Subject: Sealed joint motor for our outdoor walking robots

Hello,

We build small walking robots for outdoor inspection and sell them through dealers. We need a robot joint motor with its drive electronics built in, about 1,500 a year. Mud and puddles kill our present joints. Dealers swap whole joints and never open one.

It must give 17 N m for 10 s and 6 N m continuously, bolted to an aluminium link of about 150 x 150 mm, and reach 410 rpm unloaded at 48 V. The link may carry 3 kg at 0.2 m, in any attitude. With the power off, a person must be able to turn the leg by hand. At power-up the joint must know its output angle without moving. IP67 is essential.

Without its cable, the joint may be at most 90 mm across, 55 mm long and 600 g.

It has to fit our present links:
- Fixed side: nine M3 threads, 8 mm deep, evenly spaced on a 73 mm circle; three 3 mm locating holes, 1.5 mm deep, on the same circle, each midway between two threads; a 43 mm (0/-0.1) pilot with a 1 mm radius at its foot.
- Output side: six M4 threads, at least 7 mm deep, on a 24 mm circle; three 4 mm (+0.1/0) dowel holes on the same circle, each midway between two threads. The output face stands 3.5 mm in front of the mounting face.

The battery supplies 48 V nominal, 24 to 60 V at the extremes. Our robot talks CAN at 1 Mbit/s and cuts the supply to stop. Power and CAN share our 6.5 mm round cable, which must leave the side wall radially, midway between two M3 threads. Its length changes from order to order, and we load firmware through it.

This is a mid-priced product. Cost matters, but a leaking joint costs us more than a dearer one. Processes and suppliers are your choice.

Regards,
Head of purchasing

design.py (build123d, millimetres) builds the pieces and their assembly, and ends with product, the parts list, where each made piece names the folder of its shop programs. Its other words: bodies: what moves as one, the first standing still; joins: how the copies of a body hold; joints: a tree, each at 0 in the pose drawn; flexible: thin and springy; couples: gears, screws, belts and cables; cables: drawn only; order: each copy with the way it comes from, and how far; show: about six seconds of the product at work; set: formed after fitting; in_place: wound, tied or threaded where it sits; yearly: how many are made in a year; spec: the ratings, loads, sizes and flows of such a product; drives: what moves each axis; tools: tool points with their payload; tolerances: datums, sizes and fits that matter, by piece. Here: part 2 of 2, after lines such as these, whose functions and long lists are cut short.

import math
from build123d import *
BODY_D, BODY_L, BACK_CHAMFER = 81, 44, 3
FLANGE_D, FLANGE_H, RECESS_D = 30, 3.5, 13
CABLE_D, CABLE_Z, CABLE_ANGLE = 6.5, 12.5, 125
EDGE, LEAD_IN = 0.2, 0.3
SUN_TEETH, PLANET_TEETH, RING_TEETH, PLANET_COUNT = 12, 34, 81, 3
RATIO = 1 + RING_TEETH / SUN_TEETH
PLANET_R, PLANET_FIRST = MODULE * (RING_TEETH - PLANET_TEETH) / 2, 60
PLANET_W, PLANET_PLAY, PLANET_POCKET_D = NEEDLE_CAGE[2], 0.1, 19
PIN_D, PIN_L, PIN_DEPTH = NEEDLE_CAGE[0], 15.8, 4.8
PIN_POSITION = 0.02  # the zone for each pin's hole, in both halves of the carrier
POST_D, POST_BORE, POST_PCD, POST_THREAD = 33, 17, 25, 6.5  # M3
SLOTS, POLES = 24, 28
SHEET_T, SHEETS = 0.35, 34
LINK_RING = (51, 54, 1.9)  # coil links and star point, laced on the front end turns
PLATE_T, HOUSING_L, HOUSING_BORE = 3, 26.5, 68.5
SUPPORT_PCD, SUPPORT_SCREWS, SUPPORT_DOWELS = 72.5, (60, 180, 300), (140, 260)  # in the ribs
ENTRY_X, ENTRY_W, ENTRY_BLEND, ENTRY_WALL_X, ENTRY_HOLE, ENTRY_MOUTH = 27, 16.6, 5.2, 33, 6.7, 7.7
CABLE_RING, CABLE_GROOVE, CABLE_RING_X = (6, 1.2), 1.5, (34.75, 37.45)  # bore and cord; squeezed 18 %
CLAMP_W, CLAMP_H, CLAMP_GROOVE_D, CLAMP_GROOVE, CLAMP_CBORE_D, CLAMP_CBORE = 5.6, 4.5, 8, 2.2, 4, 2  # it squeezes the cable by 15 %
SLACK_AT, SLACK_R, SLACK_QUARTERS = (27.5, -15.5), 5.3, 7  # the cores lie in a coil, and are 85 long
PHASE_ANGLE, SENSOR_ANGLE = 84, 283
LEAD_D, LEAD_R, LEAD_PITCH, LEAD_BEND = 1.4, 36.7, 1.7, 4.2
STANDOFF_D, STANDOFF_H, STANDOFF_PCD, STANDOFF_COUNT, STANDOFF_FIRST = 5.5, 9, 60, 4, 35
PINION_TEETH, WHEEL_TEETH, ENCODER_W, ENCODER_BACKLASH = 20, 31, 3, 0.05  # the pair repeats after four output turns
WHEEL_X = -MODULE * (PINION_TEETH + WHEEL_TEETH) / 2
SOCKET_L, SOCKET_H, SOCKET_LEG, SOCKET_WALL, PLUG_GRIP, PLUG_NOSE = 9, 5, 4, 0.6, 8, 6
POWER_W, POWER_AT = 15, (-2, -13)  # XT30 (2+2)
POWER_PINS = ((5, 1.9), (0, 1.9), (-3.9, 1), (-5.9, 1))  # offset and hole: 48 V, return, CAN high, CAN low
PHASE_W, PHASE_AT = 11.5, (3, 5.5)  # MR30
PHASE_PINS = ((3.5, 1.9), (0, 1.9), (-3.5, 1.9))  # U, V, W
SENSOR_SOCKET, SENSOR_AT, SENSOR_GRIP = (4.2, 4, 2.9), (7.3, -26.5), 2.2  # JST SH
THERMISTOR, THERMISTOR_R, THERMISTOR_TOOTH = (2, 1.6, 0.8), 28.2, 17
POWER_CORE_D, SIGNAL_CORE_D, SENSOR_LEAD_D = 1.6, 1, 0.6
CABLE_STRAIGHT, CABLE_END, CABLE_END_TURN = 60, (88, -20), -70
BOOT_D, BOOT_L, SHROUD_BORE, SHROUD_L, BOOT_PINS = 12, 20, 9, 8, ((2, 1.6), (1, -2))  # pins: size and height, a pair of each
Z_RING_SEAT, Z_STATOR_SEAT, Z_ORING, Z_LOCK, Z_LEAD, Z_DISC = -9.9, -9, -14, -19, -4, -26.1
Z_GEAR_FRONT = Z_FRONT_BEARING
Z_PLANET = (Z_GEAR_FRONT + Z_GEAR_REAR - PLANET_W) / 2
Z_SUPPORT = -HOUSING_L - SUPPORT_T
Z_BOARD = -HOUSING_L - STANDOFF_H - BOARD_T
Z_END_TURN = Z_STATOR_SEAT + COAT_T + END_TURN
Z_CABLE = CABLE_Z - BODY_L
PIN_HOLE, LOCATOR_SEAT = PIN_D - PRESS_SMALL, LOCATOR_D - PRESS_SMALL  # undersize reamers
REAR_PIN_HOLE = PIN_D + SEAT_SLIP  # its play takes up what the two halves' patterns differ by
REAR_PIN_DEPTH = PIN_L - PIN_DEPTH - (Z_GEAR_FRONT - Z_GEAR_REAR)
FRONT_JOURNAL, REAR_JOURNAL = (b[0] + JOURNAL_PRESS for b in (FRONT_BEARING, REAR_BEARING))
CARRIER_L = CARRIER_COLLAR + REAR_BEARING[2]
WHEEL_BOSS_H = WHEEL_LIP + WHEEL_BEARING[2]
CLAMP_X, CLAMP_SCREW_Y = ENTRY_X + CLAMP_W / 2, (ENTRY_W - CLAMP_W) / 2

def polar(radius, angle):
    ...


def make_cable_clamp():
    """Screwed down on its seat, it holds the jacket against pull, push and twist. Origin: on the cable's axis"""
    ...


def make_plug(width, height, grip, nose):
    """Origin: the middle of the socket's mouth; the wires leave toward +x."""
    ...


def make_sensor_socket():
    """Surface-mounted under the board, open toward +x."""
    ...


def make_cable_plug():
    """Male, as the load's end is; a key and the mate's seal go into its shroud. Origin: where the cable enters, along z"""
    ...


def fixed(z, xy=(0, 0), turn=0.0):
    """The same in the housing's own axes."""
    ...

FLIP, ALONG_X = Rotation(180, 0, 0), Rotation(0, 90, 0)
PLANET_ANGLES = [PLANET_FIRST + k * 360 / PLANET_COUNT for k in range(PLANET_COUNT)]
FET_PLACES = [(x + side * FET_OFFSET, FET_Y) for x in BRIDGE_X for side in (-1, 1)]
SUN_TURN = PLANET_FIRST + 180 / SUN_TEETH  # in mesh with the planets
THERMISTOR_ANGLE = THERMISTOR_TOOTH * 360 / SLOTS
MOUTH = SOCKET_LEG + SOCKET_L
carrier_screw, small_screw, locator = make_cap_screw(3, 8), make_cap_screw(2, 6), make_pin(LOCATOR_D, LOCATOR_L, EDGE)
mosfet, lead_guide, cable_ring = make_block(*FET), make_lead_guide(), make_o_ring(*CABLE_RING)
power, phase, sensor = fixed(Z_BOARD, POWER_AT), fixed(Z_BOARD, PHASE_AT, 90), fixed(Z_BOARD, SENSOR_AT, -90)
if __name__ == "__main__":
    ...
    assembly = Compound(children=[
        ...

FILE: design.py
        phase * Pos(MOUTH, 0, -SOCKET_H / 2) * make_plug(PHASE_W, SOCKET_H, PLUG_GRIP, PLUG_NOSE),  # Phase plug-1
        sensor * make_sensor_socket(),  # Sensor socket-1
        sensor * Pos(SENSOR_SOCKET[0] / 2, 0, -SENSOR_SOCKET[2] / 2) * make_plug(*SENSOR_SOCKET[1:], SENSOR_GRIP, SENSOR_GRIP),  # Sensor plug-1
        *[fixed(Z_CABLE, (x, 0)) * ALONG_X * cable_ring for x in CABLE_RING_X],  # Cable O-ring
        fixed(Z_CABLE, (CLAMP_X, 0)) * make_cable_clamp(),  # Cable clamp-1
        *[fixed(Z_CABLE + CLAMP_H - CLAMP_CBORE, (CLAMP_X, side * CLAMP_SCREW_Y)) * small_screw for side in (-1, 1)],  # Small screw
        fixed(BOOT_D / 2 - BODY_L, CABLE_END, CABLE_END_TURN) * ALONG_X * make_cable_plug(),  # Cable plug-1
    ])


# ================================================================ Product


def copies(piece, last, first=1):
    return [f"{piece}-{k}" for k in range(first, last + 1)]


def rings(bearing):
    return [f"{bearing} bearing outer ring-1", f"{bearing} bearing inner ring-1"]


def bearing_pieces(bearing, name):
    return {copy[:-2]: {"bought": name, "finish": "steel"} for copy in rings(bearing)}


def thin_bearing_pieces(bearing, name, *grams):
    """grams: the catalogue's mass, shared between the outer ring with its balls and the inner ring."""
    return {piece: {**words, "material": "bearing steel 100Cr6", "grams": mass} for (piece, words), mass in zip(bearing_pieces(bearing, name).items(), grams)}


def point(x, y, z):
    """A point in the housing's axes, z from the mounting face."""
    return list(fixed(z, (x, y)).position)


def way(x, y, z):
    return list(Vector(x, y, z).normalized().rotate(Axis.Z, CABLE_ANGLE))


def cable(d, finish, *stations):
    return {"d": d, "finish": finish, "through": [["frame", point(*place), way(*heading)] for place, heading in stations]}


def motor_lead(d, finish, angle, side, start, end):
    """From its station on the end turns over a lead guide's shelf, down its channel, round the board's edge and into its plug."""
    def in_guide(radius, z):
        return Vector(radius, side, z).rotate(Axis.Z, angle)

    out, down, inward = (*polar(1, angle), 0), (0, 0, -1), Vector(0, -math.copysign(1, end[1]), 0)
    corner = Vector(end[0], in_guide(LEAD_R, 0).Y, end[2])
    return cable(
        d, finish, start, (in_guide(LEAD_R - LEAD_BEND, Z_LEAD), out), (in_guide(LEAD_R, Z_LEAD - LEAD_BEND), down), (in_guide(LEAD_R, Z_SUPPORT), down),
        (corner + (0, 0, LEAD_BEND), down), (corner + inward * LEAD_BEND, inward), (end, inward))


def phase_lead(finish, side, offset):
    start = Vector(LINK_RING[1] / 2 - LEAD_D / 2, side, Z_END_TURN - EDGE + LINK_RING[2] + LEAD_D / 2).rotate(Axis.Z, PHASE_ANGLE)
    end = (PHASE_AT[0] - offset, PHASE_AT[1] + MOUTH + PLUG_GRIP, Z_BOARD - SOCKET_H / 2)
    return motor_lead(LEAD_D, finish, PHASE_ANGLE, side, (start, (*polar(1, PHASE_ANGLE), 0)), end)


def sensor_lead(side):
    start = Vector(THERMISTOR_R - side, THERMISTOR[0] / 2, Z_END_TURN + THERMISTOR[2] / 2).rotate(Axis.Z, THERMISTOR_ANGLE)
    end = (SENSOR_AT[0] + side, SENSOR_AT[1] - SENSOR_SOCKET[0] / 2 - SENSOR_GRIP, Z_BOARD - SENSOR_SOCKET[2] / 2)
    return motor_lead(SENSOR_LEAD_D, "white rubber", SENSOR_ANGLE, side, (start, (*polar(1, THERMISTOR_ANGLE + 90), 0.4)), end)


def cable_core(d, finish, side, up, offset):
    """From its place in the jacket, down a slack coil beside the board, to the power plug. The coil opens while the shell stands back."""
    centre, radius, inward = Vector(*SLACK_AT, Z_CABLE + up), SLACK_R + side, (-1, 0, 0)
    end = Vector(POWER_AT[0] + MOUTH + PLUG_GRIP, POWER_AT[1] + offset, Z_BOARD - SOCKET_H / 2)
    fall = (end.Z - Z_CABLE) / SLACK_QUARTERS
    coil = [(centre + (*polar(radius, 180 + 90 * k), k * fall), (*polar(radius * math.pi / 2, 270 + 90 * k), fall)) for k in range(SLACK_QUARTERS + 1)]
    bend = ENTRY_X - centre.X + SLACK_R
    return cable(d, finish, ((ENTRY_X, side, centre.Z), inward), ((centre.X - radius, -bend, centre.Z), (0, -1, 0)), *coil, (end, inward))


def pin_holes(d, z):
    """The tolerances of the holes for the planets' pins in a half of the carrier; z is a level within them."""
    return [{"at": [*polar(PLANET_R, angle), z], "d": d, "size": "H7", "position": PIN_POSITION, "ra": 0.8} for angle in PLANET_ANGLES]


def put(names, direction=(0, 0, -1), travel=35):
    return {"put": [names] if isinstance(names, str) else names, "from": list(direction), "travel": travel}


FRONT, AXIS = (0, 0, 1), [0, 0, 1]
LAMINATIONS, MAGNETS, PLANETS = copies("Stator lamination", SHEETS), copies("Rotor magnet", POLES), copies("Planet", PLANET_COUNT)
PINS, MOSFETS = copies("Planet pin", PLANET_COUNT), copies("MOSFET", len(FET_PLACES))
SOCKETS = ["Power socket-1", "Phase socket-1", "Sensor socket-1"]
PRESSED_AND_BONDED = [  # with retaining compound, since heat eases a steel ring in aluminium and these fits are light
    ("Ring gear-1", "Housing-1"), ("Sun shaft-1", "Rotor disc-1"), ("Rotor yoke-1", "Rotor disc-1")]
GUIDES, CABLE_RINGS = copies("Lead guide", 2), copies("Cable O-ring", len(CABLE_RING_X))
SMALL_SCREWS = copies("Small screw", len(SUPPORT_SCREWS) + STANDOFF_COUNT + 2)  # for the support, the board and the cable clamp

product = {
    "name": "Sealed quasi-direct-drive joint actuator, 17 N m",
    "yearly": 1500,
    "pieces": {
        "Housing": {"folder": "housing", "material": "aluminium 6061-T6", "finish": "aluminium"},
        "Shell": {"folder": "shell", "material": "aluminium 6061-T6", "finish": "#1c1d20 matt anodised"},
        "Cable clamp": {"folder": "cable_clamp", "material": "aluminium 6061-T6", "finish": "aluminium"},
        "Lock ring": {"folder": "lock_ring", "material": "spring steel", "finish": "steel", "flexible": True},
        "Output flange": {"folder": "output_flange", "material": "aluminium 7075-T6", "finish": "aluminium", "inside": "#303032 hard anodised"},
        "Rear carrier": {"folder": "rear_carrier", "material": "aluminium 7075-T6", "finish": "aluminium"},
        "Sun shaft": {"folder": "sun_shaft", "material": "case-hardening steel 16MnCr5", "finish": "steel"},
        "Planet": {"folder": "planet", "material": "case-hardening steel 16MnCr5", "finish": "steel"},
        "Ring gear": {"folder": "ring_gear", "material": "alloy steel 42CrMo4", "finish": "steel"},
        "Stator lamination": {"folder": "stator_lamination", "material": "electrical steel M270-35A", "finish": "steel"},
        "Rotor yoke": {"folder": "rotor_yoke", "material": "mild steel S235", "finish": "blackened steel"},
        "Rotor disc": {"folder": "rotor_disc", "material": "aluminium 7075-T6", "finish": "aluminium"},
        "Board support": {"folder": "board_support", "material": "aluminium 6061-T6", "finish": "aluminium"},
        "Encoder pinion": {"folder": "encoder_pinion", "material": "brass C360", "finish": "brass"},
        "Encoder wheel": {"folder": "encoder_wheel", "material": "acetal (POM)", "finish": "white plastic", "set": True},
        "Driver board": {"folder": "driver_board", "material": "FR4", "finish": "green plastic"},
        "Thermal pad": {"folder": "thermal_pad", "material": "silicone", "finish": "blue rubber"},
        "Centre plug": {"folder": "centre_plug", "material": "rubber NBR", "finish": "black rubber"},
        "Lead guide": {"folder": "lead_guide", "material": "PBT-GF30", "finish": "black plastic"},
        # Every ball bearing has a rubber seal on each side
        **thin_bearing_pieces("Front", "thin-section ball bearing 6806-2RS C3, 30 x 42 x 7", 17, 8),
        **thin_bearing_pieces("Rear", "thin-section ball bearing 6707-2RS C3, 35 x 44 x 5", 10, 5),
        **bearing_pieces("Nose", "BEARING 695"),
        **bearing_pieces("Hub", "BEARING 688"),
        **bearing_pieces("Wheel", "BEARING 683"),
        "Needle cage": {"bought": "needle roller cage K4x7x7", "material": "bearing steel 100Cr6", "finish": "steel", "grams": 0.7},
        "Planet pin": {"bought": "hardened and ground needle roller DIN 5402 4 x 15.8 G2, 60 HRC", "material": "bearing steel 100Cr6", "finish": "steel"},
        "Thrust washer": {"bought": "hardened shim washer DIN 988 4 x 8 x 0.3", "material": "spring steel", "finish": "steel"},
        "Wave spring": {"bought": "wave spring washer 8.2 x 10.5 x 0.15, 0.9 high", "material": "spring steel", "finish": "blackened steel", "flexible": True},
        # Packed into teeth and needles; only the store behind the ring gear is drawn
        "Gear grease": {"bought": "synthetic gear grease NLGI 2, EP", "finish": "#c8a04a plastic", "grams": 1.5},
        "Cross pin": {"bought": "spring pin ISO 8752 1.5 x 10", "material": "spring steel", "finish": "blackened steel"},
        "Front snap ring": {"bought": "snap ring (circlip) for a 37 bore, 0.6 thick", "material": "stainless spring steel 301", "finish": "#77746e steel", "flexible": True},
        "Rear snap ring": {"bought": "snap ring (circlip) for a 44 bore, 0.6 thick", "material": "spring steel", "finish": "blackened steel", "flexible": True},
        "Shaft seal": {"bought": "double-lip rotary shaft seal 30 x 37 x 4, NBR", "material": "rubber NBR", "finish": "black rubber"},
        "O-ring": {"bought": "ORING 75x1", "material": "rubber NBR"},
        "Cable O-ring": {"bought": "ORING 6x1.2", "material": "rubber NBR"},
        "Silicone cover": {"bought": "RTV silicone sealant", "material": "silicone", "finish": "black rubber"},
        # It reads: KEEP HANDS CLEAR. LEG FALLS AT STOP OR POWER OFF. PROP IT FIRST.
        "Warning label": {"bought": "printed and laminated polyester warning label, outdoor grade, 50 round, 0.2 thick", "finish": "yellow plastic", "grams": 0.5},
        "Carrier screw": {"bought": "ISO4762 M3x8"},  # every screw goes in with medium threadlocker
        "Nose screw": {"bought": "ISO4762 M2.5x5"},
        "Nose washer": {"bought": "ISO7089 M2.5"},
        "Small screw": {"bought": "ISO4762 M2x6"},
        "Support dowel": {"bought": "ISO2338 2.5x6"},
        "Rotor magnet": {"bought": "NdFeB arc magnet N42SH 12 x 5.8 x 1.3, nickel plated", "finish": "nickel", "grams": 0.66},
        "Encoder magnet": {"bought": "MAGNET 6x2"},  # magnetised across its diameter
        "Slot insulation": {"bought": "epoxy insulating resin, class F", "material": "epoxy", "finish": "green plastic", "grams": 1.5},
        "Stator winding": {"bought": "enamelled copper wire 0.6, class F, wound as a three-phase motor stator, 48 V 23 A peak", "material": "copper", "finish": "copper", "grams": 33},
        "Thermistor": {"bought": "NTC thermistor 10k", "finish": "black plastic", "grams": 0.01},
        "MOSFET": {"bought": "MOSFET BSC040N10NS5, 100 V 100 A", "finish": "black plastic", "grams": 0.1},
        "Power socket": {"bought": "board socket XT30PW(2+2)-M, 30 A peak", "finish": "yellow plastic", "grams": 1.6},
        "Power plug": {"bought": "plug XT30(2+2)-F, 30 A peak", "finish": "yellow plastic", "grams": 1.6},
        "Phase socket": {"bought": "board socket MR30PW-M, 30 A peak", "finish": "yellow plastic", "grams": 1.5},
        "Phase plug": {"bought": "plug MR30-FB, 30 A peak", "finish": "yellow plastic", "grams": 1.4},
        "Sensor socket": {"bought": "board socket JST SM02B-SRSS-TB", "finish": "white plastic", "grams": 0.1},
        "Sensor plug": {"bought": "plug JST SHR-02V-S", "finish": "white plastic", "grams": 0.05},
        "Cable plug": {"bought": "overmoulded IP67 cable plug, male, 2 power and 2 signal pins, 60 V 15 A", "finish": "black plastic", "grams": 4},
    },
    "bodies": {
        "frame": ["Housing-1"],
        "output": [
            "Output flange-1", "Rear carrier-1", "Centre plug-1", "Silicone cover-1", *PINS, *copies("Thrust washer", 2 * PLANET_COUNT),
            *copies("Carrier screw", PLANET_COUNT), rings("Front")[1], rings("Rear")[1], rings("Nose")[0], rings("Hub")[0]],
        "rotor": [
            "Sun shaft-1", "Rotor disc-1", "Rotor yoke-1", *MAGNETS, "Cross pin-1", "Wave spring-1", "Nose washer-1", "Nose screw-1",
            "Encoder pinion-1", "Encoder magnet-1", rings("Nose")[1], rings("Hub")[1]],
        **{f"planet {k}": [name, f"Needle cage-{k}"] for k, name in enumerate(PLANETS, 1)},
        "encoder wheel": ["Encoder wheel-1", "Encoder magnet-2", rings("Wheel")[1]],
    },
    "joins": [
        ["Shell-1", "Housing-1", "glue"],  # structural epoxy in front of the O-ring, and the lock ring behind it: the can is shut for life
        ["Warning label-1", "Shell-1", "glue"],  # self-adhesive
        ["Shaft seal-1", "Housing-1", "press"],
        *[[*pair, how] for pair in PRESSED_AND_BONDED for how in ("press", "glue")],
        [rings("Front")[1], "Output flange-1", "press"], [rings("Front")[0], "Housing-1", "glue"],
        [rings("Rear")[1], "Rear carrier-1", "press"], [rings("Rear")[0], "Housing-1", "glue"],  # it cures under 100 N, which preloads the pair
        [rings("Nose")[0], "Output flange-1", "press"], [rings("Hub")[0], "Rear carrier-1", "press"],
        [rings("Wheel")[0], "Board support-1", "glue"], ["Encoder wheel-1", rings("Wheel")[1], "stake"],
        *[[pin, "Output flange-1", "press"] for pin in PINS],
        *[[pin, "Rear carrier-1", "glue"] for pin in PINS],  # retaining compound on the degreased ends fills the play, so that each pin bears at both ends
        ["Centre plug-1", "Output flange-1", "press"], ["Silicone cover-1", "Output flange-1", "glue"],
        *[[sheet, "Housing-1", "glue"] for sheet in LAMINATIONS],  # bonded to each other first, then on the tube as one stack
        ["Slot insulation-1", LAMINATIONS[0], "glue"], ["Stator winding-1", "Slot insulation-1", "glue"],  # a fused coat, and varnish
        *[[part, "Stator winding-1", "glue"] for part in ("Thermistor-1", *GUIDES)], ["Cross pin-1", "Sun shaft-1", "press"],
        *[[magnet, "Rotor yoke-1", "glue"] for magnet in MAGNETS],
        ["Encoder pinion-1", "Sun shaft-1", "glue"], ["Encoder magnet-1", "Encoder pinion-1", "glue"], ["Encoder magnet-2", "Encoder wheel-1", "press"],
        *[[dowel, "Housing-1", "press"] for dowel in copies("Support dowel", len(SUPPORT_DOWELS))],
        *[[part, "Driver board-1", "solder"] for part in MOSFETS + SOCKETS],
        *[[socket.replace("socket", "plug"), socket, "press"] for socket in SOCKETS],  # held by their sprung contacts, and unplugged by hand
        ["Thermal pad-1", "Board support-1", "glue"],  # self-adhesive
    ],
    "tolerances": {  # three pins enter both halves of the carrier at once, so their holes are bored on position before they are reamed
        "Output flange": {"general": "ISO 2768-mK", "features": pin_holes(PIN_HOLE, Z_GEAR_FRONT + PIN_DEPTH / 2 - FLANGE_H)},
        "Rear carrier": {
            "general": "ISO 2768-mK", "features": pin_holes(REAR_PIN_HOLE, -REAR_PIN_DEPTH / 2),
            "datums": [  # joint face, bearing seat and a pin's hole
                [(POST_PCD + POST_D) / 4, 0, 0], [REAR_JOURNAL / 2, 0, -CARRIER_L / 2], [*polar(PLANET_R, PLANET_FIRST), -REAR_PIN_DEPTH / 2]]},
    },
    "joints": [
        {"name": "output", "type": "hinge", "on": "frame", "moves": "output", "at": [0, 0, BODY_L], "axis": AXIS},
        *[{"name": f"planet {k}", "type": "hinge", "on": "output", "moves": f"planet {k}",
           "at": [*polar(PLANET_R, angle), BODY_L + Z_PLANET + PLANET_W / 2], "axis": AXIS} for k, angle in enumerate(PLANET_ANGLES, 1)],
        {"name": "rotor", "type": "hinge", "on": "output", "moves": "rotor", "at": [0, 0, BODY_L + Z_PLANET + PLANET_W / 2], "axis": AXIS},
        {"name": "encoder wheel", "type": "hinge", "on": "frame", "moves": "encoder wheel", "at": point(WHEEL_X, 0, -HOUSING_L - WHEEL_BOSS_H / 2), "axis": AXIS},
    ],
    "couples": [  # planets and rotor turn on the carrier, so their ratios are measured from it
        *[{"follows": f"planet {k}", "drive": "output", "ratio": -RING_TEETH / PLANET_TEETH, "between": [name, "Ring gear-1"]} for k, name in enumerate(PLANETS, 1)],
        {"follows": "rotor", "drive": "planet 1", "ratio": -PLANET_TEETH / SUN_TEETH, "between": ["Sun shaft-1", "Planet-1"]},
        {"follows": "encoder wheel", "drive": "output", "ratio": -RATIO * PINION_TEETH / WHEEL_TEETH, "between": ["Encoder wheel-1", "Encoder pinion-1"]},
    ],
    # 6 N m is rated with the mounting face on an aluminium link or plate of 150 x 150, 17 N m for 10 s. In free air the driver
    # derates by its thermistors, on the winding and at the MOSFETs
    "drives": [{"joint": "output", "by": ["Stator winding-1", "Rotor magnet-1"], "rated": 6, "peak": 17, "speed": 410 * 6, "brake": False}],
    "tools": [{"on": "Output flange-1", "at": [0, 0, BODY_L + FLANGE_H], "payload_kg": 3}],
    # Rails: 48 V (24 to 60 V, 13 A peak) from the host through the cable's two 18 AWG cores and the power plug;
    #   12 V, 0.1 A, from the board's LM5164, for the gate drivers; 3.3 V, 0.15 A, from its TPS562200, for controller, encoders and CAN.
    # Motor: three half bridges on the board, 23 A peak, through the phase plug and three 20 AWG PTFE leads.
    # Thermistor: the controller's ADC, through the sensor plug and two leads. Encoders: two AS5047D on the board, over SPI.
    # Commands: CAN at 1 Mbit/s on the cable's two thin cores. No brake, fuse or stop input: the host fuses the 48 V, and its stop button cuts it.
    # The bus's ripple, 10 A rms at the peak, flows in 24 ceramic capacitors, 70 uF at 48 V. Firmware is loaded over CAN.
    "cables": [
        cable(CABLE_D, "black rubber", ((ENTRY_X, 0, Z_CABLE), (1, 0, 0)), ((CABLE_STRAIGHT, 0, Z_CABLE), (1, 0, 0)),
              ((*CABLE_END, BOOT_D / 2 - BODY_L), (*polar(1, CABLE_END_TURN), 0))),
        cable_core(POWER_CORE_D, "red rubber", 0, 1.3, POWER_PINS[0][0]),
        cable_core(POWER_CORE_D, "black rubber", 0, -0.3, POWER_PINS[1][0]),
        cable_core(SIGNAL_CORE_D, "yellow rubber", 0.5, -1.6, POWER_PINS[2][0]),
        cable_core(SIGNAL_CORE_D, "white rubber", -0.5, -1.6, POWER_PINS[3][0]),
        *[phase_lead(f"{colour} rubber", side * LEAD_PITCH, offset) for (offset, _), side, colour in zip(PHASE_PINS, (1, 0, -1), ("yellow", "blue", "red"))],
        *[sensor_lead(side) for side in (-0.5, 0.5)],
    ],
    "order": [
        {"put": ["Housing-1"]}, put(copies("Support dowel", len(SUPPORT_DOWELS)), travel=10),
        {"group": "flange", "steps": [{"put": ["Output flange-1"]}, put(rings("Front"), FRONT, 15), put(rings("Nose"), FRONT, 15), put(PINS, travel=20)]},
        put("@flange", travel=40), put("Ring gear-1"),
        put(copies("Thrust washer", PLANET_COUNT)), put(copies("Needle cage", PLANET_COUNT)), put(PLANETS),
        put(copies("Thrust washer", 2 * PLANET_COUNT, PLANET_COUNT + 1)), put("Gear grease-1"),
        {"group": "carrier", "steps": [{"put": ["Rear carrier-1"]}, put(rings("Hub"), travel=10), put(rings("Rear"), travel=10)]},
        put("@carrier"), put(copies("Carrier screw", PLANET_COUNT)), put("Rear snap ring-1"),
        {"group": "stator", "steps": [
            {"put": LAMINATIONS[:1]}, *[put(sheet, FRONT, 5) for sheet in LAMINATIONS[1:]],
            {"put": ["Slot insulation-1"], "in_place": "poured"},  # sprayed on as powder and fused
            {"put": ["Stator winding-1"], "in_place": "wound"}, put("Thermistor-1", FRONT, 5), put(GUIDES, FRONT, 25)]},
        put("@stator"),
        {"group": "rotor", "steps": [
            {"put": ["Rotor disc-1"]}, put("Sun shaft-1", FRONT, 20), put("Cross pin-1", (*polar(1, SUN_TURN), 0), 40), put("Rotor yoke-1", FRONT, 10),
            put(MAGNETS, FRONT, 15), put("Wave spring-1", FRONT, 25), put("Encoder pinion-1", travel=10), put("Encoder magnet-1", travel=5)]},
        # The rotor is let in on a guide rod, screwed into its nose and sliding in the nose bearing, so that the magnets can't snatch it aside
        put("@rotor"), put("Nose washer-1", FRONT, 12), put("Nose screw-1", FRONT, 15),
        {"group": "wheel", "steps": [{"put": ["Encoder wheel-1"]}, put("Encoder magnet-2", travel=5), put(rings("Wheel"), FRONT, 10)]},
        {"group": "support", "steps": [{"put": ["Board support-1"]}, put("@wheel", travel=12), put("Thermal pad-1", travel=5)]},
        put("@support", travel=20), put(SMALL_SCREWS[:len(SUPPORT_SCREWS)], travel=20),
        {"group": "driver", "steps": [{"put": ["Driver board-1"]}, put(MOSFETS, FRONT, 10), put(SOCKETS, travel=10)]},
        put("@driver", travel=20), put(SMALL_SCREWS[len(SUPPORT_SCREWS):-2], travel=15),
        put("Phase plug-1", way(0, 1, 0), 25), put("Sensor plug-1", way(0, -1, 0), 15),
        put("Shaft seal-1", FRONT, 10), put("Front snap ring-1", FRONT, 10), put("O-ring-1", FRONT), {"put": ["Lock ring-1"], "in_place": "opened"},
        # The cable is pushed in through the O-rings and clamped, and the power plug soldered on its cores; they reach the socket
        # while the shell stands 45 back
        {"group": "shell", "steps": [
            {"put": ["Shell-1"]}, *[put(ring, way(1, 0, 0), 10) for ring in CABLE_RINGS], put("Cable clamp-1", FRONT), put(SMALL_SCREWS[-2:], FRONT)]},
        put("Power plug-1", way(1, 0, 0), 35), put("@shell", travel=45),
        put("Centre plug-1", FRONT, 12), {"put": ["Silicone cover-1"], "in_place": "poured"},
        put("Warning label-1", travel=10),
        put("Cable plug-1", FRONT, 10),  # the cable comes with it moulded on
    ],
    "show": [
        {"move": {"output": 90}, "seconds": 1.2}, {"move": {"output": -60}, "seconds": 1.3},
        {"move": {"output": 360}, "seconds": 2, "steady": True}, {"move": {"output": 0}, "seconds": 1.5},
    ],
    "spec": {
        "grams": 490,
        "volts": 48, "ip": 67,
        "mates": [["Housing-1", "PCD 73"], ["Output flange-1", "PCD 24"]],
        "loads": [{"joint": "output", "newton_metres": 17}],
    },
}
